We build coil feeders and indexing tables for stamping shops, where they start and stop all day among oil mist and metal dust. We need an AC servo motor to drive their main axis.

1. Volume: 5,000 a year. A middle-priced product: reliability comes before the last saving.
2. Rating: 4 kW, 18.8 N m continuous, 56.4 N m for 3 s, top speed 3,000 rpm.
3. Our drive gives three-phase 200 V class power, 23.4 A continuous and 70 A for 3 s. It works out motor heating itself.
4. High rotor inertia: at least 0.010 kg m2. No holding brake.
5. Mounting: pilot 114.3 h7, 3.2 high; four M12 screws on a 200 circle; body within 180 square apart from the connectors and their mounts.
6. Shaft end: 35 h6, its tip 80 from the flange face, for a 10 x 8 x 50 key.
7. Shaft load: 784 N radial at the middle of the shaft end together with 343 N axial either way. Bearings to last 20,000 h at rated speed.
8. Room: 260 behind the flange face, 155 from axis to the top of the capped connectors. Mass up to 25 kg.
9. Air at 0 to 40 C, no forced cooling, bolted to a plate of 470 x 440 x 30.
10. IP65 except at the shaft and connector pins. Gearbox oil may reach the shaft.
11. Feedback: incremental, 10,000 counts a turn, with commutation, over 5 V, 0 V, one RS-485 pair and a shield.
12. Connectors to MIL-DTL-5015: 22-22P for power, 20-29P for feedback.
13. The encoder must be exchangeable with hand tools while the motor stays on the machine.

The maker should be an established motor builder with machining, presswork, winding and test, and regular suppliers of castings, extrusions, mouldings, sintered parts, heat treatment, coatings and electronics.

---

**What the axis asks of the motor**

1. Rated speed is 4,000 / 18.8 = 213 rad/s, or 2,030 rpm. The worst cases are 56.4 N m for 3 s, 3,000 rpm on the rotor, and 784 N overhung on the front bearing. Heat limits continuous torque, since there is no fan.

**Housing: three pieces in a line**

2. An extruded frame stands between two die-cast brackets. A one-piece casting loses: 1.5 degrees of draft over the frame's 165 mm adds 4.3 mm of metal a side at one end. The extrusion keeps a 4 mm wall round the stator between its fins. It is 6063-T6, sawn, with its three bores cut in one clamping so both brackets line up.
3. The brackets are A380, turned on their spigots and seats. Four M6 x 186 class 10.9 bolts tie them through the frame. At 8 kN each, friction carries 4 x 8,000 x 0.15 x 0.084 = 400 N m against 56.4. The bolts are headed, with rolled threads.

**Torque from 23.4 A**

4. Twelve teeth, each with its own coil, face eight poles. A distributed winding loses because its end turns span a pole pitch, 2 pi x 63.6 / 8 = 50 mm, where these span one 15 mm tooth. That costs length and copper loss.
5. The core is split: a star of teeth, joined at the tips by 0.6 mm bridges, and a yoke shrunk round it. Coils are wound in the open and pushed on from outside. In a one-piece core a winding needle needs a lane through each slot, but the finished coils stand only 0.33 mm off the separator.
6. Each coil has 23 turns of 1.5 mm copper. With an estimated 1.43 T in a tooth, its flux is 1.43 x 0.015 x 0.108 x 0.97 = 2.25 mWb. Two coils in series at 1,000 rpm give 2 x 23 x 419 x 0.00225 = 43 V peak a phase, or 53 V between lines. That is 1.73 x 53 / 105 = 0.87 N m/A: 20.4 N m at 23.4 A and 60.9 N m at 70 A. At 3,000 rpm it is 159 V. A 100 mm stack loses: it gives 19.0 and 56.7 N m in the air gap, of which iron loss and drag leave 18.0 and 55.7 at the shaft end, short of 18.8 and 56.4. So the stack is 108 mm long.
7. The yoke is 82.04 - 69.5 / cos 15 = 10.1 mm deep at the slots. At most about 0.58 of a tooth's flux turns one way, so it runs at 1.43 x 15 x 0.58 / 10.1 = 1.2 T. More depth would take winding room.
8. Tooth and yoke sheets are 0.5 mm M400-50A, stamped in progressive dies and welded into 108 mm stacks. The stator has 0.08 mm of grip in the frame, epoxy set at 130 C to keep it tight when warm, and a 6 mm pin. At an 80 mm radius the pin would see 56.4 / 0.08 = 705 N if it carried everything; it is rated at 26 kN in double shear.
9. Bobbins are moulded PPS-GF40. Die-cut PET-based separators part the phases. An etched four-layer FR4 ring joins all coils without hand-wired splices.

**Inertia and magnets**

10. Two sintered steel cores of 99.5 mm carry sixteen bought neodymium magnets. Cores give 0.0070 kg m2, magnets 0.0027, end rings 0.0013, sleeve and shaft about 0.0008: 0.012 in all, without a flywheel.
11. Twelve slots and eight poles cog every 15 degrees, so the rows stand 7.5 degrees apart. One core design serves both rows, the second turned over.
12. A rolled and welded 304 sleeve, 0.3 thick, retains the magnets and leaves a 0.8 mm running gap. Sintered stainless end rings hold balancing compound in twelve holes.

**Bearing seats in warm aluminium**

13. A 6208 in front locates the C45 shaft; a 6206 behind slides under a wave washer at about 170 N. The front bearing carries 784 x 216 / 157 + 48 = 1,130 N radial and up to 343 + 170 = 513 N axial. With a 30 kN rating, equivalent load is about 1,650 N and life (30,000 / 1,650)^3 million turns, or 50,000 h at 2,000 rpm.
14. An 80 mm aluminium bore warmed by 60 K opens 80 x 10e-6 x 60 = 0.05 mm more than the bearing. Shrunk-in C45 liners open less. Shrinking closes them to a cone, so they are finish-bored in the brackets.
15. The shaft is turned, milled, induction-hardened and ground. At 3,000 rpm its seal track runs at 6.3 m/s. The seal is FKM, with its sprung lip toward the gearbox oil. A stamped S355 retainer clamps the front outer ring.

**An encoder that ignores shaft growth**

16. A code disk fixed straight to the motor shaft loses: over the 188 mm from the front bearing's shoulder, steel and aluminium part by 188 x 12e-6 x 60 = 0.14 mm, straight into the optical gap. The encoder therefore has its own shaft and two 6801 bearings. A stamped 301 leaf spring lets it move but stops it turning.
17. The 2,500-line glass disk gives 10,000 counts. Flats clock it to the magnets, and slots in the spring trim about 3 degrees each way. Housing, shaft and bearing spacer are turned; the emitter holder is moulded PBT; the two boards are FR4.

**Leads and sealing**

18. Three 3.5 mm2 leads run from the power connector through a cast pedestal and a silicone grommet to the connection ring, where ties hold them. Earth ends on its own screw inside the pedestal. Five signal leads form a hairpin long enough to draw the cover back 50 mm.
19. Die-cut NBR gaskets are squeezed from 1.5 to 1.2 mm against metal stops. O-rings of 2 mm seal the spigots in 1.55 mm of depth. Moulded TPE caps protect the connectors in transit.

**Bought parts**

Bearings, magnets, seal, O-rings, wave washer, circlip, keys, pin, standard screws, connectors, terminals, ties, code disk, emitter and labels.

**Order of assembly**

1. Weld both stacks, wind and fit the coils, shrink on the yoke, add separators and connection ring, solder, test and varnish.
2. Pin and shrink the stator into the frame. Fit grommet, earth, pedestal and power connector; tie the leads through the open rear.
3. Build, magnetise and balance the rotor.
4. Fit and bore the liners. Screw the front bearing into its bracket, then press in the rotor and fit the circlip.
5. Lower the wound frame over the rotor on a guide, add the rear bracket and bolt up.
6. Fit seal, key and the pre-built encoder; trim it, scribe the rear bracket in line with the spring's zero mark and close the cover.

For service, four cover screws, one plug, two spring screws and the centre screw release the encoder from behind.

**Check against the brief**

The model does not yet have two changes called for below: it still has the JST PH plug and socket on the encoder board, and coil insulation short of class H.

- Volume: dies and moulds make the repeated shapes; capacity for 5,000 x 12 = 60,000 coils a year isn't shown, and winding times must be worked out. Price: not costed; it must be before release.
- Rated and peak torque: not shown at rated speed, as the sums pass by too little; to be tested. The estimates of 20.4 and 60.9 N m hold in the air gap. Iron loss and drag, estimated at 220 W for a 100 mm stack and so at up to 1.08 x 220 = 238 W here, take 238 / 213 = 1.1 N m of that before the shaft end: 19.3 and 59.8 N m are left. The price over 100 mm is 8 mm in length, about 1.2 kg and 8% more voltage at 3,000 rpm. These margins of 3% and 6% rest on the estimated tooth flux and losses, so the flux must be worked out with warm magnets and at 70 A, and a sample motor must prove the 108 mm.
- 3,000 rpm: sleeve stress about 28 MPa against 304's yield of 205, and 159 V against the 200 V supply; available torque at that speed to be tested.
- Inertia: met, 0.012 against 0.010 kg m2. No brake: met.
- Mounting and shaft end: met, 176 square. The 35 h6 stops 5.5 mm short of the flange face, where the shaft rises to its seal track. The corner recesses take M12 socket screws on small washers, not hexagon heads.
- Shaft load and bearing life: met by calculation, 50,000 h against 20,000, and 784 x 50 / 5,180 = 7.6 MPa of bending at the circlip groove, far under C45's fatigue strength even with a notch factor of 3; grease life to be tested.
- Room and mass: met, 238 of 260 behind the flange, 137 of 155 high with caps, about 23 of 25 kg.
- Heat: missed at the coils and at the encoder's plug and socket; the rest to be tested. 18.8 N m needs (18.8 + 1.1) / 0.87 = 22.9 A, and copper loss, at 0.104 ohm a phase with the coils at 160 C, is then 3 x 22.9^2 x 0.104 = 164 W. With a 100 mm stack, at 148 W in the copper and 220 W of iron loss and drag, coils are estimated at 139 to 150 C, close under class F's 155. Here the sum is up to 164 + 238 = 402 W against 368, 9% more, so the coils may reach 40 + 1.09 x 110 = 160 C, less what the longer frame sheds. That is over class F, so enamel, varnish, separators, connection board, ties and leads must go to class H, 180 C, before release; the coils must then be measured. The encoder may reach 40 + 1.09 x 60 = 105 C, so its parts must be rated above that; the JST PH plug and socket, rated to 85 C, fall short, and must give way before release to a five-way pair rated above 105 C. The make of that pair, its room under the cover with the leads' hairpin, and its pads on the encoder board have still to be worked out. There is no temperature sensor; protection rests on the drive.
- IP65, and the shaft seal against gearbox oil: to be tested.
- Feedback and connectors: met, 4 x 2,500 = 10,000 counts, 22-22P and 20-29P. Commutation accuracy: to be tested.
- Encoder exchange: the swap is met, from the rear with hand tools. Trimming electrical zero afterwards would also need an electrical measurement. To spare it, each encoder's spring is scribed at zero on a master shaft, on an ear beside the screw head, and each motor's rear bracket in line with that mark once trimmed, on the rim of the cover's register. A new encoder is set mark to mark; the error that remains is to be tested.

design.py (build123d, millimetres) builds the pieces and their assembly, and ends with product, the parts list, where each made piece names the folder of its shop programs. Its other words: bodies: what moves as one, the first standing still; joins: how the copies of a body hold; joints: a tree, each at 0 in the pose drawn; cables: drawn only; order: each copy with the way it comes from, and how far; show: about six seconds of the product at work; stands: false if it is held, hung or bolted down; mounted: what a wall, door or bench holds; in_place: wound, tied or threaded where it sits; yearly: how many are made in a year; spec: the ratings, loads, sizes and flows of such a product; drives: what moves each axis; tools: tool points with their payload; tolerances: datums, sizes and fits that matter, by piece. Part 1 of 3:

FILE: design.py
"""AC servo motor, 4 kW, 200 V, high inertia, 176 flange, keyed shaft with oil seal, incremental encoder, no brake.

Round pieces are built about their own z, which points to the rear; their y points up.
A name that ends in _AT is a station: the distance from the flange face toward the rear.
"""
import math

from build123d import *


# ---- Casting and sealing
STOCK = 0.8  # on cast faces that are machined
DRAFT_OUT, DRAFT_IN = 1.5, 3
GASKET_T, GASKET_GAP, STOP_D = 1.5, 1.2, 5  # 50 Shore A, free and squeezed; the screws clamp on stops as high as the gap
ORING_BORE, ORING_CORD, ORING_GROOVE_W, ORING_GROOVE_DEEP = 157, 2, 2.7, 1.55  # stretched 2 to 3% in its groove
LEAD_IN = 0.5
PITCH = {2: 0.4, 2.5: 0.45, 3: 0.5, 4: 0.7, 5: 0.8, 6: 1, 8: 1.25}
CLEARANCE = {2: 2.2, 2.5: 2.7, 3: 3.4, 4: 4.5, 5: 5.5, 6: 6.6}

# ---- Flange: pilot 114.3 h7 and four M12 on PCD 200, as on all servo motors of the 176 / 180 frame
FLANGE, FLANGE_T, FLANGE_DIAGONAL = 176, 18, 233
PILOT_D, PILOT_H = 114.3, 3.2
MOUNT_PCD, MOUNT_HOLE, MOUNT_BOSS = 200, 13.5, 20.5
AXIS_HEIGHT = FLANGE / 2

# ---- Frame
FRAME_AT, FRAME_L, FRAME_R = 20, 165, 86
FIN_T, FIN_PITCH, FIN_FIRST, FINS = 3, 7, 31, 5
LUG = FIN_FIRST + (FINS - 1) * FIN_PITCH + FIN_T / 2  # from the axis to the walls of the corner recesses
RECESS_R, BAND_BLEND = 6, 2
FLUTE_FIRST, FLUTE_PITCH, FLUTES, FLUTE_R = 70, 3, 5, 0.9
PAD_W, PAD_HEIGHT = 47, 87.5
BOLT_D, BOLT_X, BOLT_Y, BOLT_HEAD, BOLT_SINK, BOLT_SINK_DEEP = 6, 50, 79, (10, 6), 11, 2
BOLT_L, BOLT_THREAD_L, BOLT_SHANK, BOLT_SOCKET, BOLT_VOID = 186, 24, 5.35, (5, 3.3), 7
BOLTS = [(i * BOLT_X, j * BOLT_Y) for i, j in ((1, 1), (-1, 1), (-1, -1), (1, -1))]
EXTRUDED_BORE, FRONT_BORE, FRAME_BORE, REAR_BORE = 162, 163, 164, 164.5  # bored in one clamping; the stator passes the rear bore clear, and stops at the front one
MOUTH, MOUTH_L = 0.8, 1.8  # the ramp that takes an O-ring in
SPIGOT_L, SPIGOT_BORE, SPIGOT_PLAY, ORING_FROM_FACE = 7, 153, 0.04, 3.3
PIN_AT, PIN_D, PIN_L = 145, 6, 10  # under the pedestal
LABEL_AT, LABEL_L, LABEL_W, LABEL_T = 89, 34, 14, 0.2
RATING_AT, RATING_L, RATING_W = 55, 50, 32

# ---- Stator: a split core; twelve coils, wound in the open, go onto a star of teeth, and the yoke is shrunk over it
STACK_AT, SHEET, SHEETS = 42, 0.5, 216
STACK_L = SHEET * SHEETS
STACK_MID_AT = STACK_AT + STACK_L / 2
STATOR_D, STATOR_BORE = FRAME_BORE + 0.08, 112  # shrunk in with epoxy
TEETH, TOOTH_W, BRIDGE_L, BRIDGE_T, SLOT_R = 12, 15, 5, 0.6, 0.3  # thin bridges, which saturate, join the teeth's tips
TIP_BACK, SLOT_FLOOR, TOOTH_END = 57.6, 69.5, 70.9  # along a tooth from the axis
TOOTH_END_W, TOOTH_GRIP = 13.6, 0.02  # a tooth's tapered end leads its bobbin on, and seats in the yoke
WINDOW_MID = (TIP_BACK + SLOT_FLOOR) / 2
PIN_GROOVE, WELD_GROOVE, WELD_GROOVES, TOOTH_GROOVE = (PIN_D + 0.1, 3.2), (4, 1.2), 5, (3, 0.6)  # width and depth; the pin fits one groove only
BOBBIN_WALL, BOBBIN_H, BOBBIN_PLAY, BOBBIN_END_PLAY, BOBBIN_DRAFT = 0.8, 18, 0.1, 0.2, 0.5
BOBBIN_FLANGES, BOBBIN_TOP_W = (30, 35.7), 9  # inner and outer: they cover the iron up to the separators
BOBBIN_HALF, BOBBIN_SEAT = (SLOT_FLOOR - TIP_BACK) / 2 - BOBBIN_PLAY, STACK_L / 2 + BOBBIN_END_PLAY
PEG_D, PEG_HOLE, PEG_HEAD, PEG_RIB = 2.2, 2.4, (3.6, 0.8), 2.6  # staked over the connection board
PEG_X = PEG_RIB / 2 - BOBBIN_HALF
SEPARATOR_T, SEPARATOR_AT, SEPARATOR_R, SEPARATOR_EAR_R = 0.5, 30, (56.7, 71.8), 78
COPPER_D, WIRE_D, WIRE_PITCH = 1.5, 1.6, 1.63  # bare, and over its enamel
LAYER_PITCH = WIRE_PITCH * math.sin(math.radians(60))  # each layer lies in the grooves of the one below
COIL_HALF = 9.3  # from the tooth's middle to the first layer
LAYERS = ((-2.5, 6, 0, 0), (2, 4, 2.6, 0.6), (-1.5, 5, 3.2, 3.2), (2, 4, 5.8, 3.8), (-1.5, 5, 6.4, 6.4))  # outward and inward by turns: first place, places, and how far the first and last crossing rise at the front
WINDING = [(layer, first + k * (-1) ** layer, a + (b - a) * k / (places - 1)) for layer, (first, places, a, b) in enumerate(LAYERS) for k in range(places)]  # layer, place and rise: 23 turns
FINISH_JOG_Z, FINISH_JOG_R, FINISH_JOG_ANGLE = 9, 3, 45  # so far behind the stack the finish is bent inward, clear of the phase leads
RING_BOARD_AT, RING_BOARD_T, RING_BOARD_D, RING_BOARD_BORE = STACK_AT + STACK_L + BOBBIN_H, 2, 156, 82
COIL_HOLE, COIL_TIP = 1.9, 1.2
TERMINAL_R, TERMINAL_PINS, TERMINAL_HOLE, TERMINAL_D, TERMINAL_L = 52, 4, 1.7, 5, 8  # U, V and W, before the first three teeth
TIE_ANGLES, TIE_R, TIE_SLOT, TIE_W, TIE_T, TIE_HEAD = (234, 174, 114), 66.8, (2, 3.6), 2.5, 1, (5, 4.7, 3.6)

# ---- Bearings and seal
FRONT_BEARING, FRONT_BEARING_AT = (40, 80, 18), 10  # 6208: bore, outside, width
REAR_BEARING, REAR_BEARING_AT = (30, 62, 16), 168  # 6206
ENCODER_BEARING, BOND = (12, 21, 5), 0.02  # 6801
SPACER_D, SPACER_BORE, SPACER_L, SPACER_EDGE = ENCODER_BEARING[1] - 0.1, 18.6, 3, 0.1  # between the two outer rings only; the front inner ring is pushed in with 15 N until its bond has set
LINER_WALL, LINER_GRIP, LINER_LIP, LINER_LIP_BORE = 3, 0.09, 1.5, 51
LINER_STOCK = 0.2  # a liner is smooth, and shrunk into the warm bracket, which closes it to a cone; so its bore keeps this much a side, and is sized last, in the bracket
FRONT_SEAT_D, REAR_SEAT_D = FRONT_BEARING[1] + 2 * LINER_WALL, REAR_BEARING[1] + 2 * LINER_WALL
FRONT_SEAT_L = FRONT_BEARING[2] - 0.15  # the retainer nips the outer ring before it lands on the hub
FRONT_LINER_L, FRONT_LINER_BORE = FRONT_BEARING[2] - 0.4, FRONT_BEARING[1]  # it stays clear of the retainer
WAVE_WALL, WAVE_T, WAVE_FREE, WAVE_H, WAVES, WAVE_GAP = 4.5, 0.6, 4.3, 2, 4, 10  # split by so many degrees
REAR_LINER_L, REAR_LINER_BORE = REAR_BEARING[2] + WAVE_H + LINER_LIP, REAR_BEARING[1] + 0.01  # the outer ring slides
WAVE_D, WAVE_GROOVE_D, WAVE_GROOVE_W = REAR_BEARING[1] + 0.8, REAR_BEARING[1] + 1.2, 2.5  # the wave washer springs into this groove, and stays there
SEAL_D, SEAL_W, SEAL_AT, SEAL_SHOULDER_D, CAGE_RELIEF_D = 62, 7, -0.7, 56, 72
CIRCLIP_GROOVE, CIRCLIP_T, CIRCLIP_SLOT = 37.5, 1.75, 1.85  # DIN 471
RETAINER_AT, RETAINER, RETAINER_DIAGONAL, RETAINER_T = FRONT_BEARING_AT + FRONT_BEARING[2], 92, 111, 4
RETAINER_PCD, RETAINER_THREAD, RETAINER_THREAD_L, RETAINER_SCREW_L = 98, 4, 9, 12
RETAINER_SINK, RETAINER_BOSS = 9, 10

# ---- Shaft: end 35 h6 with a keyway to DIN 6885
SHAFT_D, SHAFT_OUT = 34.99, 80  # the tip
KEY_W, KEY_H, KEY_L, KEY_AT, KEYWAY_DEEP = 10, 8, 50, -50, 5
END_THREAD, END_THREAD_L = 8, 16
JOURNAL_GRIP, CORE_GRIP, KEY_GRIP = 0.01, 0.06, 0.03
SEAL_NOSE_D, SEAL_NOSE_AT, SEAL_TRACK_AT = 37, -4.5, -1
COLLAR_D, CORE_BORE, REAR_SHOULDER_D, NECK_D, STUB_D, STUB_L = 49, 44, 37, 14.5, 7.99, 14
NECK_FLAT, NECK_FLAT_L = 4.5, 2.5  # in line with the keyways, it clocks the encoder to the magnets
CORE_KEY_W, STUB_THREAD_L = 12, 10
KEYWAYS = ((SHAFT_D, KEY_AT, KEY_W, KEY_L), (CORE_BORE, STACK_MID_AT, CORE_KEY_W, STACK_L))  # the second key fills the cores' keyways from end to end, for balance

# ---- Rotor: 8 poles in two staggered rows
POLES, STAGGER, CORE_D, CORE_L = 8, 7.5, 99.5, STACK_L / 2
RIDGE_W, RIDGE_H, CORE_KEYWAY_DEEP = 1.6, 1.2, 3.3
MAGNET_T, MAGNET_EDGE, MAGNET_L, MAGNET_ARC = 5, 2, CORE_L - 0.2, 42.8
ROTOR_D = CORE_D + 2 * MAGNET_T
END_RING_T, BALANCE_PCD, BALANCE_HOLE, BALANCE_HOLES = 8, 90, 8, 12
ROTOR_AT, ROTOR_L = STACK_AT - END_RING_T, STACK_L + 2 * END_RING_T
SLEEVE_T, SLEEVE_BORE, SLEEVE_L = 0.3, ROTOR_D + 0.3, ROTOR_L - 2 * LEAD_IN  # resin fills its play

# ---- Rear bracket
REAR_AT, REAR_T, REAR_LUG = FRAME_AT + FRAME_L, 7, LUG + 1
REAR_HUB_AT, REAR_HOLE, COVER_SEAT_D, COVER_SEAT_AT = REAR_BEARING_AT + 0.5, 18, 132, REAR_AT + REAR_T + 1
REGISTER_D, REGISTER_H, POST_PCD, POST_D, POST_THREAD_L = 74.6, 3.5, 65, 7, 6.5

# ---- Encoder cover
BODY_L, COVER_D, COVER_WALL, COVER_BOX_W, COVER_BOX_HEIGHT = 238, 82, 3.5, 42, 60  # the cover's wall and the box's width
COVER_AT = COVER_SEAT_AT + GASKET_GAP
COVER_L = BODY_L - COVER_AT
COVER_PCD, EAR_R, EAR_T, COVER_THREAD_L, GASKET_ROOM = 95, 6, 5, 8, 1.5
COVER_BOX_CAST = COVER_BOX_HEIGHT + 2 * GASKET_GAP

# ---- Receptacles to MIL-DTL-5015: flange, hole spacing, thread, rear shell, panel hole
POWER_SHELL = (41.3, 31.75, 34.9, 31.5, 33)  # shell 22, 1 3/8-18 UNEF
SIGNAL_SHELL = (38.1, 29.36, 31.75, 28.5, 30)  # shell 20, 1 1/4-18 UNEF
SHELL_FLANGE_T, SHELL_H, SHELL_REAR, CUP_END = 3, 21.5, 7, 14  # rear shell and cups
POWER_CONTACT = 5.2  # from the middle, each way
SIGNAL_RINGS = ((9.5, 11), (4.8, 5))  # radius and contacts
POWER_AT, SIGNAL_AT = 162, 217
CAP_H, CAP_WALL, CAP_TOP, CAP_GRIP = 17.5, 1, 1.2, 1

# ---- Pedestal
PEDESTAL, PEDESTAL_H, PEDESTAL_SLOPE, PEDESTAL_WALL, PEDESTAL_POST = 42, 24, 25, 3, 7.4  # wall and posts
PEDESTAL_FOOT = PAD_HEIGHT + GASKET_GAP
LEAD_HOLE_AT, LEAD_HOLE, GROMMET_BORE, GROMMET_D, GROMMET_T = 166, 21, 18, 24, 1.2
GROMMET_NECK, GROMMET_L, GROMMET_BARB = 6.3, 8.3, 0.7
EARTH_AT, EARTH_X, LUG_T, LUG_L, LUG_TUBE = 140.5, 7, 1.6, 14, 4.6
EARTH_SCREW, BOARD_SCREW = (4, 8, 9, 1.3), (2.5, 16, 6, 0.5)  # thread, length, and the washers' diameter and thickness

# ---- Encoder; its heights count from the housing's front face
SPRING_AT, SPRING_T = 198, 0.3
ENCODER_AT = SPRING_AT + SPRING_T
SPRING_RING, SPRING_ARM, SPRING_LINK, SPRING_CORNER = (18, 29), 4.5, 1, (22, 17.5)
SPRING_PCD, SPRING_PAD, SPRING_EAR, SPRING_SLOT = 47, 7, 11, 7
HOUSING_D, HOUSING_RELIEF, HOUSING_RELIEF_W, HOUSING_HOLE, HOUSING_THREAD_L = 56, 1.5, 40, 18.5, 6
ENCODER_BEARINGS_Z = [HOUSING_RELIEF + 0.3 + k * (ENCODER_BEARING[2] + SPACER_L) for k in range(2)]
HUB_SHOULDER_Z = ENCODER_BEARINGS_Z[1] + ENCODER_BEARING[2]
HOUSING_T = HUB_SHOULDER_Z + 1.4
HOLDER_BORE, HOLDER_H, HOLDER_SKIRT, HOLDER_WALL, HOLDER_PCD, HOLDER_BOSS = 53.2, 10.5, 1, 1.3, 47, 5
HOLDER_ANGLES, REBATE_D, REBATE_DEEP = (15, 165, 215), HOLDER_BORE - 0.2, HOLDER_SKIRT + 0.6
HOLDER_TAB_Y = HOUSING_D / 2 + 1
TRACK_R, DISK_D, DISK_BORE, DISK_T, DISK_Z, DISK_FLAT = 17.5, 39, 14, 1, HOUSING_T + 3.2, 6
DISK_PLAY, FLAT_PLAY = 0.1, 0.05  # within its play the disk is centred on its track to 0.005, and bonded
HUB_BORE, HUB_FLANGE_D, HUB_WEB_Z, HUB_END_Z, HUB_SINK = 8, 22, DISK_Z - 1.5, DISK_Z + 1.5, 7.6
HUB_NOSE_D, HUB_LUG_L = 11.6, 2
SEAT_W, SEAT_H, SEAT_INNER = 7.4, 5.5, 14.2
LED_D, LED_FLANGE, LED_PINS, LED_HOLE = 3, 3.8, 2.54, 0.9
DETECTOR_T, DETECTOR_R, DETECTOR_SECTOR = 1, (11.5, 25.5), (232, 345)
DETECTOR_SCREWS = ((20.5, 245), (16.5, 328))  # radius, angle
LINK_R, LINK_ANGLE, LINK_PITCH, LINK_HOLE, LINK_ROOM = 22.7, 303, 1.27, 0.65, (8, 2)
LINK_W, LINK_PIN, LINK_TAIL, LINK_SOCKET_H, LINK_IN = 3.4, 0.4, 2.3, 4.3, 3.5
MAIN_BOARD_Z, MAIN_BOARD_T, MAIN_BOARD_HOLE = HOUSING_T + HOLDER_H, 1.6, 8
SOCKET_Y, SOCKET_MOUTH, SOCKET_H, SOCKET_PITCH, PLUG_L, PLUG_IN = 20, 4.4, 5.5, 2, 6.85, 4.85  # JST PH, 5 ways

POWER_WIRE, SIGNAL_WIRE = 3.2, 1.1  # 3.5 and 0.2 mm2 under ETFE
LEAD_PITCH, BOW_R = 3.3, 73  # the phase leads lie side by side on the connection board, outside the coils' tips
ON_FLOOR, UNDER_ROOF = (Align.CENTER, Align.CENTER, Align.MIN), (Align.CENTER, Align.CENTER, Align.MAX)


# ---------------------------------------------------------------- helpers
def polar(radius, angle):
    return radius * math.cos(math.radians(angle)), radius * math.sin(math.radians(angle))


def lean(height, angle):
    return height * math.tan(math.radians(angle))


def corners(spacing):
    return [(i * spacing / 2, j * spacing / 2) for i, j in ((1, 1), (-1, 1), (-1, -1), (1, -1))]


def on_diagonals(pcd):
    return [polar(pcd / 2, angle) for angle in (45, 135, 225, 315)]


def outline(points, plane=Plane.XY):
    """A polygon; a third number rounds that corner."""
    with BuildSketch(plane) as sketch:
        Polygon(*[p[:2] for p in points], align=None)
        for p in points:
            if len(p) > 2:
                fillet(sketch.vertices().sort_by_distance(p[:2])[0], p[2])
    return sketch.sketch


def half_section(points):
    """Radius and height, to be revolved about z."""
    return outline(points, Plane.XZ)


def blind_depth(thread, length):
    """To the tip of the tap drill."""
    return length + 2.5 * PITCH[thread] + lean((thread - PITCH[thread]) / 2, 20)


def tapped_hole(thread, length):
    """A blind thread from z = 0 downward, with the tap drill's run-on."""
    core, depth = (thread - PITCH[thread]) / 2, blind_depth(thread, length)
    with BuildPart() as hole:
        revolve(half_section([(0, 0), (thread / 2, 0), (thread / 2, -length), (core, -length), (core, lean(core, 20) - depth), (0, -depth)]), Axis.Z)
    return hole.part


def cone(diameter, start, end, angle):
    """A boss or a core pin: its diameter at start, shrinking toward end."""
    with BuildPart() as pin:
        revolve(half_section([(0, start), (diameter / 2, start), (diameter / 2 - lean(abs(end - start), angle), end), (0, end)]), Axis.Z)
    return pin.part


def pocket(face, depth, angle=DRAFT_IN):
    """What a die's core takes out: drafted walls and a rounded floor."""
    with BuildPart() as core:
        extrude(face, depth)
        draft(core.faces().filter_by(lambda f: abs(f.normal_at().Z) < 0.5), Plane.XY.offset(face.center().Z), angle)
        fillet(core.edges().group_by(Axis.Z)[-1], 0.8)
    return core.part


def rib(inner, outer, root, crest, width):
    """A drafted rib along x, width wide at its crest."""
    foot = width / 2 + lean(abs(crest - root), DRAFT_IN)
    with BuildPart() as web:
        extrude(outline([(-foot, root), (foot, root), (width / 2, crest, 0.8), (-width / 2, crest, 0.8)], Plane.YZ.offset(inner)), outer - inner, dir=(1, 0, 0))
    return web.part


def ring(bore, diameter, length, edge=LEAD_IN):
    """The half section of a ring whose four edges are chamfered."""
    a, b = bore / 2, diameter / 2
    return [(a + edge, 0), (b - edge, 0), (b, edge), (b, length - edge), (b - edge, length), (a + edge, length), (a, length - edge), (a, edge)]


def cross_outline(half, lug, z):
    """The square body with its four corners recessed for the mounting bolts."""
    quarter = [(half, -lug, 3), (half, lug, 3), (lug, lug, RECESS_R)]
    points = [(x * c - y * s, x * s + y * c, r) for c, s in ((1, 0), (0, 1), (-1, 0), (0, -1)) for x, y, r in quarter]
    return outline(points, Plane.XY.offset(z))


def spigot_section(bore, face, way):
    """What is turned off round a bracket's spigot, which stands on face and points along way: face, fit, O-ring groove, lead-in and end."""
    r, far, root = (bore - SPIGOT_PLAY) / 2, FLANGE_DIAGONAL / 2, bore / 2 - ORING_GROOVE_DEEP
    near, away = ORING_FROM_FACE - ORING_GROOVE_W / 2, ORING_FROM_FACE + ORING_GROOVE_W / 2
    cut = [(far, 0), (r, 0), (r, near), (root, near), (root, away), (r, away), (r, SPIGOT_L - LEAD_IN), (r - LEAD_IN, SPIGOT_L), (SPIGOT_BORE / 2 - 2, SPIGOT_L), (SPIGOT_BORE / 2 - 2, SPIGOT_L + 2), (far, SPIGOT_L + 2)]
    return [(x, face + way * z) for x, z in cut]


# ---------------------------------------------------------------- housing
def front_bracket_casting():
    hub_top, spigot_top = FRONT_BEARING_AT + FRONT_SEAT_L + STOCK, FRAME_AT + SPIGOT_L + STOCK
    hub_r, seat_r, room_r, seal_r = FRONT_SEAT_D / 2 + 4, FRONT_SEAT_D / 2 - STOCK / 2, SPIGOT_BORE / 2, SEAL_D / 2 - STOCK / 2
    pilot_r, nose, wall, rim, pocket_floor = PILOT_D / 2 + STOCK / 2, -PILOT_H - STOCK, 5, 3, FLANGE_T - 4
    with BuildPart() as casting:
        with BuildSketch(Plane.XY.offset(-STOCK)) as plate:
            Rectangle(FLANGE, FLANGE)
            Circle(FLANGE_DIAGONAL / 2, mode=Mode.INTERSECT)
            fillet(plate.vertices(), 4)
        extrude(amount=FLANGE_T + STOCK, taper=1.2)
        fillet(casting.edges().group_by(Axis.Z)[-1], 1)
        extrude(cross_outline(FRAME_R + 0.4, LUG - 0.3, FLANGE_T), FRAME_AT + STOCK - FLANGE_T, dir=(0, 0, 1), taper=DRAFT_IN)  # clear of an M12 washer to ISO 7092
        revolve(half_section([(0, nose), (pilot_r, nose), (pilot_r + 0.2, -STOCK), (FRONT_BORE / 2 + STOCK, -STOCK), (FRONT_BORE / 2 + STOCK, FRAME_AT), (FRONT_BORE / 2 + STOCK / 2, spigot_top), (0, spigot_top)]), Axis.Z)
        # room for the coils' ends, and the bearing hub
        revolve(half_section([(0, hub_top), (hub_r, hub_top), (hub_r + 1, FRONT_BEARING_AT - 1, 2), (pilot_r - 2, FRONT_BEARING_AT - 1, 3), (pilot_r + 3, wall, 3), (room_r - 1.2, wall, 2), (room_r, spigot_top), (room_r, hub_top + 1), (0, hub_top + 1)]), Axis.Z, mode=Mode.SUBTRACT)
        revolve(half_section([(0, FRAME_AT), (hub_r + 0.4, FRAME_AT), (hub_r, hub_top), (0, hub_top)]), Axis.Z)
        with PolarLocations(0, 8):
            add(rib(hub_r - 1, room_r + 1, wall - 1, FLANGE_T - 2, 3))
        with Locations(*on_diagonals(RETAINER_PCD)):
            add(cone(RETAINER_BOSS + 1.2, wall, hub_top, DRAFT_OUT))
        # cored bearing and seal bores
        shoulder, seal_floor, waist = FRONT_BEARING_AT + STOCK, SEAL_AT + SEAL_W - STOCK, SEAL_SHOULDER_D / 2 - STOCK / 2
        revolve(half_section([(0, nose), (seal_r, nose), (seal_r - 0.5, seal_floor, 0.8), (waist - 0.3, seal_floor), (waist, shoulder), (seat_r - 0.7, shoulder, 0.8), (seat_r, hub_top), (0, hub_top)]), Axis.Z, mode=Mode.SUBTRACT)
        # the pilot's face is dished between four ribs
        with BuildSketch(Plane.XY.offset(nose), mode=Mode.PRIVATE) as dish:
            Circle(PILOT_D / 2 - 4.5)
            Circle(SEAL_D / 2 + 3.5, mode=Mode.SUBTRACT)
            with PolarLocations(0, 2, 0, 180):
                Rectangle(PILOT_D, 3, mode=Mode.SUBTRACT)
            fillet(dish.vertices(), 2)
        add([pocket(face, wall + 0.5 - nose) for face in dish.sketch.faces()], mode=Mode.SUBTRACT)
        # the flange is cored out from its face, round the bosses of the mounting holes and frame bolts
        with BuildSketch(Plane.XY.offset(-STOCK), mode=Mode.PRIVATE) as cored:
            Rectangle(FLANGE - 2 * rim, FLANGE - 2 * rim)
            Circle(FLANGE_DIAGONAL / 2 - rim + 0.5, mode=Mode.INTERSECT)
            Circle(room_r + 2.5, mode=Mode.SUBTRACT)
            with Locations(*on_diagonals(MOUNT_PCD)):
                Circle(MOUNT_BOSS / 2, mode=Mode.SUBTRACT)
            with PolarLocations(0, 2, 45, 180):
                Rectangle(FLANGE_DIAGONAL, 3.5, mode=Mode.SUBTRACT)
            with Locations(*[(i * BOLT_X, j * (BOLT_Y + 6)) for i, j in corners(2)]):
                SlotCenterToCenter(12, BOLT_D + 6, rotation=90, mode=Mode.SUBTRACT)
            fillet(cored.vertices().filter_by(lambda v: math.hypot(abs(v.X) - BOLT_X, abs(v.Y) - BOLT_Y) > BOLT_D / 2 + 3.1), 1.75)
        add([pocket(face, pocket_floor + STOCK) for face in cored.sketch.faces()], mode=Mode.SUBTRACT)
        with Locations(*on_diagonals(MOUNT_PCD)):
            add(cone(MOUNT_HOLE - 0.4, FLANGE_T, -STOCK, DRAFT_OUT + 0.7), mode=Mode.SUBTRACT)
        with Locations(*BOLTS):
            add(cone(BOLT_D + 1.5, -STOCK, 7, DRAFT_IN + 0.5), mode=Mode.SUBTRACT)
            add(cone(BOLT_D - 1.3, FRAME_AT + STOCK, 9, DRAFT_IN), mode=Mode.SUBTRACT)
        with Locations(*on_diagonals(RETAINER_PCD)):
            add(cone(RETAINER_THREAD + 0.6, wall, 13, DRAFT_IN + 1), mode=Mode.SUBTRACT)
            add(cone(RETAINER_THREAD - 0.8, hub_top, hub_top - 8, DRAFT_IN + 0.5), mode=Mode.SUBTRACT)
    return casting.part


def make_front_bracket():
    far, hub_top, seal_floor = FLANGE_DIAGONAL / 2 + 1, FRONT_BEARING_AT + FRONT_SEAT_L, SEAL_AT + SEAL_W
    with BuildPart() as bracket:
        add(front_bracket_casting())
        # flange face, pilot and seal bore
        revolve(half_section([(0, -8), (far, -8), (far, 0), (PILOT_D / 2, 0), (PILOT_D / 2, LEAD_IN - PILOT_H), (PILOT_D / 2 - LEAD_IN, -PILOT_H), (SEAL_D / 2 + LEAD_IN, -PILOT_H), (SEAL_D / 2, 1.5 - PILOT_H), (SEAL_D / 2, seal_floor), (0, seal_floor)]), Axis.Z, mode=Mode.SUBTRACT)
        # liner seat, with a shoulder for the outer ring alone
        revolve(half_section([(0, 0), (SEAL_SHOULDER_D / 2, 0), (SEAL_SHOULDER_D / 2, FRONT_BEARING_AT - 0.5), (CAGE_RELIEF_D / 2 - 2, FRONT_BEARING_AT - 0.5), (CAGE_RELIEF_D / 2, FRONT_BEARING_AT), (FRONT_SEAT_D / 2, FRONT_BEARING_AT), (FRONT_SEAT_D / 2, hub_top - LEAD_IN), (FRONT_SEAT_D / 2 + LEAD_IN, hub_top), (PILOT_D / 2, hub_top), (PILOT_D / 2, hub_top + 2), (0, hub_top + 2)]), Axis.Z, mode=Mode.SUBTRACT)
        revolve(half_section(spigot_section(FRONT_BORE, FRAME_AT, 1)), Axis.Z, mode=Mode.SUBTRACT)
        with Locations(*on_diagonals(MOUNT_PCD)):
            Hole(MOUNT_HOLE / 2)
        with Locations(*BOLTS):
            Hole(BOLT_D / 2)
        with Locations(*[(x, y, hub_top) for x, y in on_diagonals(RETAINER_PCD)]):
            add(tapped_hole(RETAINER_THREAD, RETAINER_THREAD_L), mode=Mode.SUBTRACT)
    return bracket.part


def frame_section():
    gap, block = FIN_PITCH - FIN_T, LUG - FIN_FIRST + FIN_T / 2
    with BuildSketch() as section:
        Circle(FRAME_R)
        with Locations((0, LUG - block / 2), (0, block / 2 - LUG)):
            Rectangle(2 * FRAME_R, block)
        with Locations((LUG - block / 2, 0), (block / 2 - LUG, 0)):
            Rectangle(block, 2 * FRAME_R)
        with Locations((0, PAD_HEIGHT / 2)):
            Rectangle(PAD_W, PAD_HEIGHT)
        with Locations(*corners(2 * LUG + RECESS_R - 1)):
            Rectangle(RECESS_R + 1, RECESS_R + 1)
        with Locations(*corners(2 * (LUG + RECESS_R))):
            Circle(RECESS_R, mode=Mode.SUBTRACT)
        # five fins on each side of the side bands; above and below, the outer three are one boss for the frame bolt
        for k in range(FINS - 1):
            across = FIN_FIRST + (k + 0.5) * FIN_PITCH
            along = math.sqrt((FRAME_R + gap / 2) ** 2 - across**2) + 15
            with Locations(*[(i * along, j * across) for i, j in corners(2)]):
                SlotCenterToCenter(30, gap, mode=Mode.SUBTRACT)
            if k < 2:
                with Locations(*[(i * across, j * along) for i, j in corners(2)]):
                    SlotCenterToCenter(30, gap, rotation=90, mode=Mode.SUBTRACT)
        roots = [v for v in section.vertices() if min(abs(v.X), abs(v.Y)) > 20 and abs(math.hypot(v.X, v.Y) - FRAME_R) < 0.01]
        fillet([v for v in roots if abs(v.X) > abs(v.Y)], BAND_BLEND)  # the side bands blend into their first fins
        fillet([v for v in section.vertices() if min(abs(v.X), abs(v.Y)) > 20 and (max(abs(v.X), abs(v.Y)) > FRAME_R - 0.01 or (abs(v.Y) > abs(v.X) and abs(math.hypot(v.X, v.Y) - FRAME_R) < 0.01))], 1.2)
        with Locations(*[(i * (LUG + 0.2), j * (FLUTE_FIRST + k * FLUTE_PITCH)) for i, j in corners(2) for k in range(FLUTES)]):
            Circle(FLUTE_R, mode=Mode.SUBTRACT)
        with Locations(*BOLTS):
            Circle(BOLT_VOID / 2, mode=Mode.SUBTRACT)
        Circle(EXTRUDED_BORE / 2, mode=Mode.SUBTRACT)
    return section.sketch


def frame_bores():
    """From the rear mouth to the front one."""
    step, a, b, c = STACK_AT - FRAME_AT, FRONT_BORE / 2, FRAME_BORE / 2, REAR_BORE / 2
    return [(c + MOUTH, FRAME_L), (c, FRAME_L - MOUTH_L), (c, step + STACK_L + 3), (b, step + STACK_L + 1), (b, step), (a, step), (a, MOUTH_L), (a + MOUTH, 0)]


def make_frame():
    with BuildPart() as frame:
        extrude(frame_section(), FRAME_L, dir=(0, 0, 1))
        revolve(half_section([(0, FRAME_L), *frame_bores(), (0, 0)]), Axis.Z, mode=Mode.SUBTRACT)
        # through the top pad: leads, pedestal screws, earth screw and the stator's pin
        with BuildSketch(Plane((0, PAD_HEIGHT, -FRAME_AT), x_dir=(0, 0, 1), z_dir=(0, 1, 0))):
            with Locations((LEAD_HOLE_AT, 0)):
                Circle(LEAD_HOLE / 2)
            with Locations(*[(POWER_AT + x, y) for x, y in corners(POWER_SHELL[1])]):
                Circle(1.5)
            with Locations((EARTH_AT, EARTH_X)):
                Circle(2)
            with Locations((PIN_AT, 0)):
                Circle(PIN_D / 2)
        extrude(amount=-15, mode=Mode.SUBTRACT)
    return frame.part


def rear_bracket_casting():
    hub_end, spigot_end, seat = REAR_HUB_AT - REAR_AT - STOCK, -SPIGOT_L - STOCK, COVER_SEAT_AT - REAR_AT + STOCK
    hub_r, seat_r, room_r, floor = REAR_SEAT_D / 2 + 4, REAR_SEAT_D / 2 - STOCK / 2, SPIGOT_BORE / 2 + 0.5, 3
    liner_floor, crown, register_r = REAR_BEARING_AT + REAR_LINER_L - REAR_AT - STOCK, seat + REGISTER_H, REGISTER_D / 2 + STOCK / 2
    with BuildPart() as casting:
        extrude(cross_outline(FLANGE / 2, REAR_LUG, -STOCK), REAR_T + STOCK, dir=(0, 0, 1), taper=2)
        fillet(casting.edges().group_by(Axis.Z)[-1], 1.2)
        # spigot and bearing hub toward the front, cover seat and register toward the rear
        revolve(half_section([(0, spigot_end), (REAR_BORE / 2 + STOCK / 2, spigot_end), (REAR_BORE / 2 + STOCK, -STOCK), (COVER_SEAT_D / 2 + 0.3, REAR_T), (COVER_SEAT_D / 2, seat), (register_r + 0.2, seat), (register_r, crown), (register_r - 4, crown), (register_r - 4.5, REAR_T, 1), (0, REAR_T)]), Axis.Z)
        revolve(half_section([(0, spigot_end), (room_r, spigot_end), (room_r - 0.6, floor, 2), (0, floor)]), Axis.Z, mode=Mode.SUBTRACT)
        revolve(half_section([(0, hub_end), (hub_r, hub_end), (hub_r + 1, floor - 1.5), (hub_r + 2.5, floor), (0, floor)]), Axis.Z)
        with PolarLocations(0, 8, 22.5):
            add(rib(hub_r - 1, room_r + 1, floor + 1, -3, 3))
        with Locations(*on_diagonals(COVER_PCD)):
            add(cone(10, floor + 1, -5, DRAFT_IN))
        with PolarLocations(POST_PCD / 2, 2):
            add(cone(POST_D + 0.7, REAR_T - 1, SPRING_AT - REAR_AT + STOCK, DRAFT_IN))
        revolve(half_section([(0, hub_end), (seat_r, hub_end), (seat_r - 0.8, liner_floor, 0.8), (REAR_HOLE / 2 + 0.4, liner_floor), (REAR_HOLE / 2, REAR_T), (0, REAR_T)]), Axis.Z, mode=Mode.SUBTRACT)
        with Locations(*BOLTS):
            add(cone(CLEARANCE[BOLT_D] - 0.2, REAR_T, -STOCK, DRAFT_IN + 0.5), mode=Mode.SUBTRACT)
        with Locations(*on_diagonals(COVER_PCD)):
            add(cone(3.2, seat, seat - 8, 3.4), mode=Mode.SUBTRACT)
    return casting.part


def make_rear_bracket():
    hub_end, seat, liner_floor = REAR_HUB_AT - REAR_AT, COVER_SEAT_AT - REAR_AT, REAR_BEARING_AT + REAR_LINER_L - REAR_AT
    post, r = SPRING_AT - REAR_AT, REGISTER_D / 2
    with BuildPart() as bracket:
        add(rear_bracket_casting())
        revolve(half_section(spigot_section(REAR_BORE, 0, -1)), Axis.Z, mode=Mode.SUBTRACT)
        revolve(half_section([(0, liner_floor), (REAR_SEAT_D / 2, liner_floor), (REAR_SEAT_D / 2, hub_end + LEAD_IN), (REAR_SEAT_D / 2 + LEAD_IN, hub_end), (REAR_SEAT_D, hub_end), (REAR_SEAT_D, hub_end - 2), (0, hub_end - 2)]), Axis.Z, mode=Mode.SUBTRACT)
        # the cover's seat and register, and the tops of the encoder's posts
        revolve(half_section([(0, post), (r - 1, post), (r - 1, seat + REGISTER_H), (r, seat + REGISTER_H - 1), (r, seat), (FLANGE / 2, seat), (FLANGE / 2, post + 2), (0, post + 2)]), Axis.Z, mode=Mode.SUBTRACT)
        with Locations(*[(x, y, REAR_T) for x, y in BOLTS]):
            CounterBoreHole(CLEARANCE[BOLT_D] / 2, BOLT_SINK / 2, BOLT_SINK_DEEP)
        with Locations(*[(x, y, seat) for x, y in on_diagonals(COVER_PCD)]):
            add(tapped_hole(4, COVER_THREAD_L), mode=Mode.SUBTRACT)
        with Locations((POST_PCD / 2, 0, post), (-POST_PCD / 2, 0, post)):
            add(tapped_hole(3, POST_THREAD_L), mode=Mode.SUBTRACT)
    return bracket.part


def bolt_head():
    """From the shank over the head to the axis."""
    r, high = BOLT_HEAD[0] / 2, BOLT_HEAD[1]
    return [(BOLT_SHANK / 2, -0.3), (BOLT_SHANK / 2 + 0.3, 0), (r, 0), (r, high - 0.6), (r - 0.6, high), (0, high)]


def make_frame_bolt():  # a through bolt, longer than the standard ones, and locked by its stretch; its thread is rolled up from the shank
    end = BOLT_THREAD_L - BOLT_L
    with BuildPart() as bolt:
        revolve(half_section([(0, -BOLT_L), (BOLT_D / 2, -BOLT_L), (BOLT_D / 2, end), (BOLT_SHANK / 2, end), *bolt_head()]), Axis.Z)
        with BuildSketch(Plane.XY.offset(BOLT_HEAD[1])):
            RegularPolygon(BOLT_SOCKET[0] / 2, 6, major_radius=False)
        extrude(amount=-BOLT_SOCKET[1], mode=Mode.SUBTRACT)
    return bolt.part


def make_front_liner():
    with BuildPart() as liner:
        revolve(half_section(ring(FRONT_LINER_BORE, FRONT_SEAT_D + LINER_GRIP, FRONT_LINER_L)), Axis.Z)
    return liner.part


def make_rear_liner():  # the wave washer bears on its lip
    a, b, floor = REAR_LINER_BORE / 2, (REAR_SEAT_D + LINER_GRIP) / 2, REAR_LINER_L - LINER_LIP
    with BuildPart() as liner:
        revolve(half_section([(a + LEAD_IN, 0), (b - LEAD_IN, 0), (b, LEAD_IN), (b, REAR_LINER_L - LEAD_IN), (b - LEAD_IN, REAR_LINER_L), (LINER_LIP_BORE / 2, REAR_LINER_L), (LINER_LIP_BORE / 2, floor),
                              (WAVE_GROOVE_D / 2, floor), (WAVE_GROOVE_D / 2, floor - WAVE_GROOVE_W), (a, floor - WAVE_GROOVE_W), (a, LEAD_IN)]), Axis.Z)
    return liner.part


def retainer_outline():
    with BuildSketch() as plate:
        Rectangle(RETAINER, RETAINER)
        Circle(RETAINER_DIAGONAL / 2, mode=Mode.INTERSECT)
        fillet(plate.vertices(), 5)
        Circle(CAGE_RELIEF_D / 2, mode=Mode.SUBTRACT)
    return plate.sketch


def make_bearing_retainer():  # screwed on in the open, before the rotor goes in; the countersinks centre it
    with BuildPart() as retainer:
        extrude(retainer_outline(), RETAINER_T)
        with Locations(*[(x, y, RETAINER_T) for x, y in on_diagonals(RETAINER_PCD)]):
            CounterSinkHole(CLEARANCE[RETAINER_THREAD] / 2, RETAINER_SINK / 2, counter_sink_angle=90)
    return retainer.part


def pedestal_outline(z, inset=0.0):
    """At the height z over the foot: the front slopes, the other three sides have draft."""
    half = PEDESTAL / 2 + lean(PEDESTAL_H - z, DRAFT_OUT) - inset
    front = PEDESTAL / 2 + lean(PEDESTAL_H - z, PEDESTAL_SLOPE) - inset * 1.1
    return outline([(x, y, 1.5 if inset else 3) for x, y in ((half, -half), (half, half), (-front, half), (-front, -half))], Plane.XY.offset(z))


def pedestal_casting():
    foot, top, roof = -GASKET_GAP - STOCK / 2, PEDESTAL_H + GASKET_GAP + STOCK / 2, PEDESTAL_H - PEDESTAL_WALL
    with BuildPart() as casting:
        loft([pedestal_outline(foot), pedestal_outline(top)])
        loft([pedestal_outline(foot, PEDESTAL_WALL), pedestal_outline(roof, PEDESTAL_WALL + 0.4)], mode=Mode.SUBTRACT)
        with Locations(*corners(POWER_SHELL[1] + 1.4)):
            add(cone(PEDESTAL_POST + 1.2, roof + 1, foot, DRAFT_OUT))
        add(cone(POWER_SHELL[4] + 0.5, roof, top, 4), mode=Mode.SUBTRACT)
        with Locations(*corners(POWER_SHELL[1])):
            add(cone(3.2, top, top - 9, 3.2), mode=Mode.SUBTRACT)
            add(cone(3.2, foot, foot + 9, 3.2), mode=Mode.SUBTRACT)
    return casting.part


def make_pedestal():
    with BuildPart() as pedestal:
        add(pedestal_casting())
        split(bisect_by=Plane.XY, keep=Keep.TOP)
        split(bisect_by=Plane.XY.offset(PEDESTAL_H), keep=Keep.BOTTOM)
        with Locations(*[(x, y, z) for x, y in corners(POWER_SHELL[1]) for z in (-GASKET_GAP, PEDESTAL_H)]):  # the gaskets' stops
            Cylinder(STOP_D / 2, GASKET_GAP, align=ON_FLOOR)
        with Locations(*corners(POWER_SHELL[1])):
            Hole(CLEARANCE[3] / 2)
    return pedestal.part


def keyhole(diameter, width, height, z, corner):
    """The encoder cover's section: a round with a box on top."""
    with BuildSketch(Plane.XY.offset(z)) as section:
        with Locations(Rot(0, 0, 90)):
            Circle(diameter / 2)
        with Locations((0, height / 2)):
            Rectangle(width, height)
        fillet(section.vertices(), corner)
    return section.sketch


def ears(z):
    with BuildSketch(Plane.XY.offset(z)) as lugs:
        with PolarLocations(COVER_PCD / 2 - 3, 4, 45):
            SlotCenterToCenter(6, 2 * EAR_R)
    return lugs.sketch


def signal_hole(end=COVER_BOX_HEIGHT - 8):
    """The slide's core, from the box's cast top to the height end."""
    return cone(SIGNAL_SHELL[4] + 0.9, COVER_BOX_CAST, end, math.copysign(3.5, COVER_BOX_CAST - end))


def encoder_cover_casting():
    foot = -GASKET_GAP - STOCK
    with BuildPart() as casting:
        extrude(keyhole(COVER_D, COVER_BOX_W, COVER_BOX_CAST, foot, 3.5), COVER_L - foot, taper=1)
        fillet(casting.edges().group_by(Axis.Z)[-1], 2)
        extrude(ears(foot), EAR_T - foot, taper=DRAFT_IN)
        add(pocket(keyhole(COVER_D - 2 * COVER_WALL, COVER_BOX_W - 2 * COVER_WALL, COVER_BOX_HEIGHT - 5, foot, 2.4), COVER_L - foot - 2.5, DRAFT_OUT), mode=Mode.SUBTRACT)
        with Locations(*on_diagonals(COVER_PCD)):
            add(cone(CLEARANCE[4] - 0.1, EAR_T, foot, 4), mode=Mode.SUBTRACT)
        with Locations(Location((0, 0, SIGNAL_AT - COVER_AT), (-90, 0, 0))):
            add(signal_hole(), mode=Mode.SUBTRACT)
    return casting.part


def make_encoder_cover():
    top = Plane((0, COVER_BOX_HEIGHT, SIGNAL_AT - COVER_AT), x_dir=(0, 0, 1), z_dir=(0, 1, 0))
    with BuildPart() as cover:
        add(encoder_cover_casting())
        split(bisect_by=Plane.XY.offset(-GASKET_GAP), keep=Keep.TOP)
        split(bisect_by=top, keep=Keep.BOTTOM)
        with BuildSketch():  # room for the gasket: the ears alone bear on the bracket
            Circle(COVER_D / 2 + GASKET_ROOM)
            Rectangle(COVER_BOX_W + 2 * GASKET_ROOM, 2 * COVER_BOX_CAST)
        extrude(amount=-GASKET_GAP, mode=Mode.SUBTRACT)
        with Locations(*on_diagonals(COVER_PCD)):
            Hole(CLEARANCE[4] / 2)
        with Locations(top), Locations(*[(x, y, GASKET_GAP) for x, y in corners(SIGNAL_SHELL[1])]):  # the signal gasket's stops
            Cylinder(STOP_D / 2, GASKET_GAP, align=UNDER_ROOF)
            Cylinder(1.5, GASKET_GAP + 7.5, align=UNDER_ROOF, mode=Mode.SUBTRACT)
    return cover.part


# ---------------------------------------------------------------- stator
def tooth_angle(k):
    return 90 + k * 360 / TEETH


def turned(points, angle):
    return [(*tuple(Vector(*p[:2]).rotate(Axis.Z, angle))[:2], *p[2:]) for p in points]


def mirrored(points):
    """The points below the x axis, and then their images above it."""
    return points + [(x, -y, *r) for x, y, *r in reversed(points)]


def tooth_outline():
    """One tooth along x, from the middle of one bridge to the middle of the next; the bore is cut afterwards."""
    half, (groove_w, groove_deep) = math.radians(180 / TEETH), TOOTH_GROOVE
    shoe = (TIP_BACK * math.sin(half) - BRIDGE_L / 2) / math.cos(half)
    bridge = turned([(STATOR_BORE / 2 + BRIDGE_T, 0), (STATOR_BORE / 2 + BRIDGE_T, BRIDGE_L / 2, SLOT_R)], -180 / TEETH)
    return mirrored([*bridge, (TIP_BACK, -shoe, SLOT_R), (TIP_BACK, -TOOTH_W / 2, SLOT_R), (SLOT_FLOOR, -TOOTH_W / 2), (TOOTH_END + TOOTH_GRIP, -TOOTH_END_W / 2, SLOT_R),
                     (TOOTH_END + TOOTH_GRIP, -groove_w / 2), (TOOTH_END - groove_deep, groove_deep - groove_w / 2)])


def yoke_window():
    """Twelve flats for the bobbins, each with the seat of a tooth."""
    seat = mirrored([(SLOT_FLOOR, -TOOTH_W / 2), (TOOTH_END, -TOOTH_END_W / 2)])
    return [p for k in range(TEETH) for p in turned([*seat, (SLOT_FLOOR, lean(SLOT_FLOOR, 180 / TEETH))], tooth_angle(k))]


def yoke_grooves():
    """In the back: one for the pin, and the others for the welds."""
    r, sizes = FRAME_BORE / 2, [PIN_GROOVE] + [WELD_GROOVE] * WELD_GROOVES
    return [turned(mirrored([(r - deep, -wide / 2, SLOT_R), (r + 1, -wide / 2, SLOT_R)]), 90 + k * 360 / len(sizes)) for k, (wide, deep) in enumerate(sizes)]


def make_tooth_lamination():
    with BuildPart() as lamination:
        with BuildSketch():
            with PolarLocations(0, TEETH):
                add(outline([(0, 0), *tooth_outline()]))
            Circle(STATOR_BORE / 2, mode=Mode.SUBTRACT)
        extrude(amount=SHEET, dir=(0, 0, 1))
    return lamination.part


def make_yoke_lamination():
    with BuildPart() as lamination:
        with BuildSketch():
            Circle(STATOR_D / 2)
            add([outline(corners) for corners in (yoke_window(), *yoke_grooves())], mode=Mode.SUBTRACT)
        extrude(amount=SHEET)
    return lamination.part


def bobbin_flange(width):
    """Full width along the slots, and tapered over the coil's ends."""
    top = STACK_L / 2 + BOBBIN_H
    shoulder = top - (width - BOBBIN_TOP_W) / 2
    return [(i * y, i * z) for i in (1, -1) for y, z in ((width / 2, -shoulder), (width / 2, shoulder), (BOBBIN_TOP_W / 2, top), (-BOBBIN_TOP_W / 2, top))]

def bobbin_blank():
    """One piece, closed all round its tooth; x runs along the tooth, and z = 0 is the middle of the stack. The peg stands as moulded."""
    top, edge, passage = STACK_L / 2 + BOBBIN_H, BOBBIN_FLANGES[1] / 2 + 1, TOOTH_W + 2 * BOBBIN_PLAY
    barrel, room = passage + 2 * (BOBBIN_WALL + lean(BOBBIN_HALF, BOBBIN_DRAFT)), BOBBIN_HALF - BOBBIN_WALL
    middle = room - lean(BOBBIN_FLANGES[1] / 2, BOBBIN_DRAFT)
    with BuildPart() as bobbin:
        for way, width in zip((-1, 1), BOBBIN_FLANGES):
            extrude(outline(bobbin_flange(width), Plane.YZ), BOBBIN_HALF, dir=(way, 0, 0))
        extrude(outline([(middle, 0), (room, edge), (-room, edge), (-middle, 0), (-room, -edge), (room, -edge)]), top, both=True, mode=Mode.SUBTRACT)
        with BuildSketch(Plane.YZ):
            SlotCenterToCenter(2 * BOBBIN_SEAT, barrel, rotation=90)
        extrude(amount=BOBBIN_HALF, both=True)
        # a rib beside the start lead carries the peg
        rib_plan = mirrored([(-BOBBIN_HALF, -PEG_RIB / 2 - 0.3), (PEG_RIB - BOBBIN_HALF, -PEG_RIB / 2)])
        extrude(outline(rib_plan, Plane.XY.offset(BOBBIN_SEAT)), top - BOBBIN_SEAT, dir=(0, 0, 1))
        with Locations((PEG_X, 0, top)):
            Cylinder(PEG_D / 2, RING_BOARD_T + PEG_HEAD[1] * (PEG_HEAD[0] / PEG_D) ** 2, align=ON_FLOOR)
        # the tooth's passage, and the hollows under the arches
        for way in (1, -1):
            with BuildSketch(Plane.YZ) as cored:
                SlotCenterToCenter(2 * BOBBIN_SEAT, passage, rotation=90)
                with Locations((0, BOBBIN_SEAT + BOBBIN_WALL / 2 + 0.1), (0, -BOBBIN_SEAT - BOBBIN_WALL / 2 - 0.1)):
                    Rectangle(barrel, BOBBIN_WALL + 0.2, mode=Mode.SUBTRACT)
            extrude(amount=way * BOBBIN_HALF, taper=-BOBBIN_DRAFT, mode=Mode.SUBTRACT)
    return bobbin.part


def make_bobbin():
    head = STACK_L / 2 + BOBBIN_H + RING_BOARD_T
    with BuildPart() as bobbin:
        add(bobbin_blank())
        split(bisect_by=Plane.XY.offset(head), keep=Keep.BOTTOM)
        with Locations((PEG_X, 0, head)):
            Cylinder(PEG_HEAD[0] / 2, PEG_HEAD[1], align=ON_FLOOR)
    return bobbin.part


def make_slot_separator():  # between two phases; x runs out from the axis and y is the station; its ear lies between the yoke and the connection board
    (inner, outer), ear, end = SEPARATOR_R, STACK_AT + STACK_L + 0.2, RING_BOARD_AT - 0.2
    with BuildPart() as strip:
        extrude(outline([(inner, SEPARATOR_AT, 3), (outer, SEPARATOR_AT, 3), (outer, ear, 0.5), (SEPARATOR_EAR_R, ear, 0.5), (SEPARATOR_EAR_R, end, 0.5), (inner, end, 0.5)]), SEPARATOR_T, dir=(0, 0, 1))
    return strip.part


def coil_legs():
    """The wire's straight runs through the slots, from its start to its finish; half circles join them, and it crosses to its next place at the front."""
    seat = BOBBIN_SEAT
    tip = STACK_L / 2 + BOBBIN_H + RING_BOARD_T + COIL_TIP
    legs = []
    for turn, (down, up) in enumerate(zip(WINDING, WINDING[1:])):
        front = -seat - (down[2] + up[2]) / 2
        a, b = [(place * WIRE_PITCH, side * (COIL_HALF + layer * LAYER_PITCH)) for side, (layer, place, _) in ((-1, down), (1, up))]
        legs.append((Vector(*a, seat if turn else tip), Vector(*a, front)))
        legs.append((Vector(*b, front), Vector(*b, seat if turn < len(WINDING) - 2 else STACK_L / 2 + FINISH_JOG_Z)))
    # two bends take the finish to the middle of the window
    last, (along, rise) = legs[-1][1], polar(FINISH_JOG_R, FINISH_JOG_ANGLE)
    bend = Vector(along - FINISH_JOG_R, 0, rise)
    start = last + bend
    across = start.X + bend.X
    end = start + Vector(-across, 0, lean(across, 90 - FINISH_JOG_ANGLE))
    return legs + [(start, end), (end + bend, Vector(0, last.Y, tip))]


def make_stator_coil():
    legs = coil_legs()
    with BuildPart() as coil:
        with BuildLine() as path:
            for start, end in legs:
                Line(start, end)
            for (start, end), (following, _) in zip(legs, legs[1:]):
                TangentArc(end, following, tangent=(end - start).normalized())
        with BuildSketch(Plane(legs[0][0])):
            Circle(WIRE_D / 2)
        sweep(path=path.wire())
    return coil.part


def coil_ends(k):
    """Where the start and the finish of coil k pass the connection board."""
    legs = coil_legs()
    return [tuple(Vector(WINDOW_MID + p.X, p.Y).rotate(Axis.Z, tooth_angle(k)))[:2] for p in (legs[0][0], legs[-1][1])]


def terminal_pins(k):
    return [polar(TERMINAL_R + way * TERMINAL_PINS / 2, tooth_angle(k)) for way in (1, -1)]


def make_connection_board():
    with BuildPart() as board:
        with BuildSketch():
            Circle(RING_BOARD_D / 2)
            Circle(RING_BOARD_BORE / 2, mode=Mode.SUBTRACT)
            with Locations(*[end for k in range(TEETH) for end in coil_ends(k)]):
                Circle(COIL_HOLE / 2, mode=Mode.SUBTRACT)
            with Locations(*[pin for k in range(3) for pin in terminal_pins(k)]):
                Circle(TERMINAL_HOLE / 2, mode=Mode.SUBTRACT)
            with PolarLocations(WINDOW_MID + PEG_X, TEETH):
                Circle(PEG_HOLE / 2, mode=Mode.SUBTRACT)
            with Locations(*[Rot(0, 0, angle) * Pos(TIE_R, 0) for angle in TIE_ANGLES]):
                RectangleRounded(*TIE_SLOT, 0.5, mode=Mode.SUBTRACT)
        extrude(amount=RING_BOARD_T)
    return board.part


# ---------------------------------------------------------------- rotor
def shaft_steps():
    """Diameter, first and last station of each step, from the tip."""
    journal = FRONT_BEARING[0] + JOURNAL_GRIP
    return {
        "end": (SHAFT_D, -SHAFT_OUT, SEAL_NOSE_AT),
        "front journal": (journal, SEAL_TRACK_AT, RETAINER_AT),
        "collar": (COLLAR_D, RETAINER_AT, ROTOR_AT),
        "core seat": (CORE_BORE + CORE_GRIP, ROTOR_AT, ROTOR_AT + ROTOR_L + 1),
        "rear shoulder": (REAR_SHOULDER_D, ROTOR_AT + ROTOR_L + 1, REAR_BEARING_AT),
        "rear journal": (REAR_BEARING[0] + JOURNAL_GRIP, REAR_BEARING_AT, REAR_BEARING_AT + REAR_BEARING[2] + 1),
        "neck": (NECK_D, REAR_BEARING_AT + REAR_BEARING[2] + 1, ENCODER_AT),
        "stub": (STUB_D, ENCODER_AT, ENCODER_AT + STUB_L),
    }


def shaft_profile(grinding=0.0):
    """The front half from the tip to the collar, and the rear half from the stub to the collar; grinding is the stock on the fits."""
    steps = {name: (d / 2 + grinding * (name not in ("collar", "rear shoulder", "neck")), a, b) for name, (d, a, b) in shaft_steps().items()}
    (end, tip, _), (journal, track, shoulder), (collar, _, back) = steps["end"], steps["front journal"], steps["collar"]
    front = [(end - 1, tip), (end, tip + 1), (end, SEAL_NOSE_AT - 1), (end + 0.3, SEAL_NOSE_AT - 0.3), (SEAL_NOSE_D / 2, SEAL_NOSE_AT), (journal, track), (journal, shoulder), (collar - LEAD_IN, shoulder), (collar, shoulder + LEAD_IN), (collar, back)]
    rear = []
    for name in ("stub", "neck", "rear journal", "rear shoulder", "core seat"):
        r, a, b = steps[name]
        edge = LEAD_IN if r < 10 else 1
        rear += [(r - edge, b), (r, b - edge), (r, a)]
    return front, rear + [(collar - LEAD_IN, back), (collar, back - LEAD_IN)]


def make_shaft():
    front, rear = shaft_profile()
    length, groove = ENCODER_AT + STUB_L, FRONT_BEARING_AT - CIRCLIP_SLOT
    with BuildPart() as shaft:
        revolve(half_section([(0, -SHAFT_OUT), *front[:-1], *reversed(rear), (0, length)]), Axis.Z)
        with BuildSketch(Plane.XY.offset(groove)):
            Circle(COLLAR_D / 2)
            Circle(CIRCLIP_GROOVE / 2, mode=Mode.SUBTRACT)
        extrude(amount=CIRCLIP_SLOT, mode=Mode.SUBTRACT)
        for d, middle, wide, long in KEYWAYS:
            with BuildSketch(Plane((0, d / 2 - KEYWAY_DEEP, middle), x_dir=(0, 0, 1), z_dir=(0, 1, 0))):
                SlotOverall(long, wide - KEY_GRIP)
            extrude(amount=KEY_H, mode=Mode.SUBTRACT)
        with Locations((0, NECK_FLAT, ENCODER_AT)):
            Box(NECK_D, NECK_D, NECK_FLAT_L, align=(Align.CENTER, Align.MIN, Align.MAX), mode=Mode.SUBTRACT)
        for place, thread, deep in ((Location((0, 0, -SHAFT_OUT), (180, 0, 0)), END_THREAD, END_THREAD_L), (Location((0, 0, length)), 4, STUB_THREAD_L)):
            with Locations(place):
                add(tapped_hole(thread, deep), mode=Mode.SUBTRACT)
                add(cone(1.25 * thread, 0, -0.9 * thread, 30), mode=Mode.SUBTRACT)  # centre
    return shaft.part


def core_section(bore):
    with BuildSketch() as section:
        Circle(CORE_D / 2)
        with PolarLocations(CORE_D / 2, POLES, 90 + STAGGER / 2 + 180 / POLES):
            RectangleRounded(2 * RIDGE_H, RIDGE_W, 0.4)
        Circle(bore / 2, mode=Mode.SUBTRACT)
        with Locations((0, CORE_BORE / 2)):  # half the stagger off a pole, so that the second core, turned over, stands a whole stagger off the first
            RectangleRounded(CORE_KEY_W + 0.04, 2 * CORE_KEYWAY_DEEP, 0.4, mode=Mode.SUBTRACT)
    return section.sketch


def make_rotor_core():
    with BuildPart() as core:
        extrude(core_section(CORE_BORE), CORE_L / 2, both=True)
        for end in (1, -1):
            add(cone(CORE_BORE + 2 * LEAD_IN, end * CORE_L / 2, end * (CORE_L / 2 - 2), 45), mode=Mode.SUBTRACT)
    return core.part


def make_rotor_magnet():  # about the rotor's axis, on +x
    r, half = CORE_D / 2, MAGNET_ARC / 2
    with BuildPart() as magnet:
        with BuildSketch():
            with BuildLine():
                ThreePointArc(polar(r, -half), (r, 0), polar(r, half))
                Line(polar(r, half), polar(r + MAGNET_EDGE, half))
                ThreePointArc(polar(r + MAGNET_EDGE, half), (r + MAGNET_T, 0), polar(r + MAGNET_EDGE, -half))
                Line(polar(r + MAGNET_EDGE, -half), polar(r, -half))
            make_face()
        extrude(amount=MAGNET_L / 2, both=True)
    return magnet.part


def end_ring_section(bore):
    with BuildSketch() as section:
        Circle(ROTOR_D / 2)
        Circle(bore / 2, mode=Mode.SUBTRACT)
        with PolarLocations(BALANCE_PCD / 2, BALANCE_HOLES):
            Circle(BALANCE_HOLE / 2, mode=Mode.SUBTRACT)
    return section.sketch


def make_end_ring():  # its holes take the balancing compound
    with BuildPart() as end_ring:
        extrude(end_ring_section(CORE_BORE), END_RING_T)
        chamfer(end_ring.edges().filter_by(GeomType.CIRCLE).filter_by(lambda e: e.radius > BALANCE_HOLE), LEAD_IN)
    return end_ring.part


def make_magnet_sleeve():
    with BuildPart() as sleeve:
        with BuildSketch():
            Circle(SLEEVE_BORE / 2 + SLEEVE_T)
            Circle(SLEEVE_BORE / 2, mode=Mode.SUBTRACT)
        extrude(amount=SLEEVE_L)
    return sleeve.part
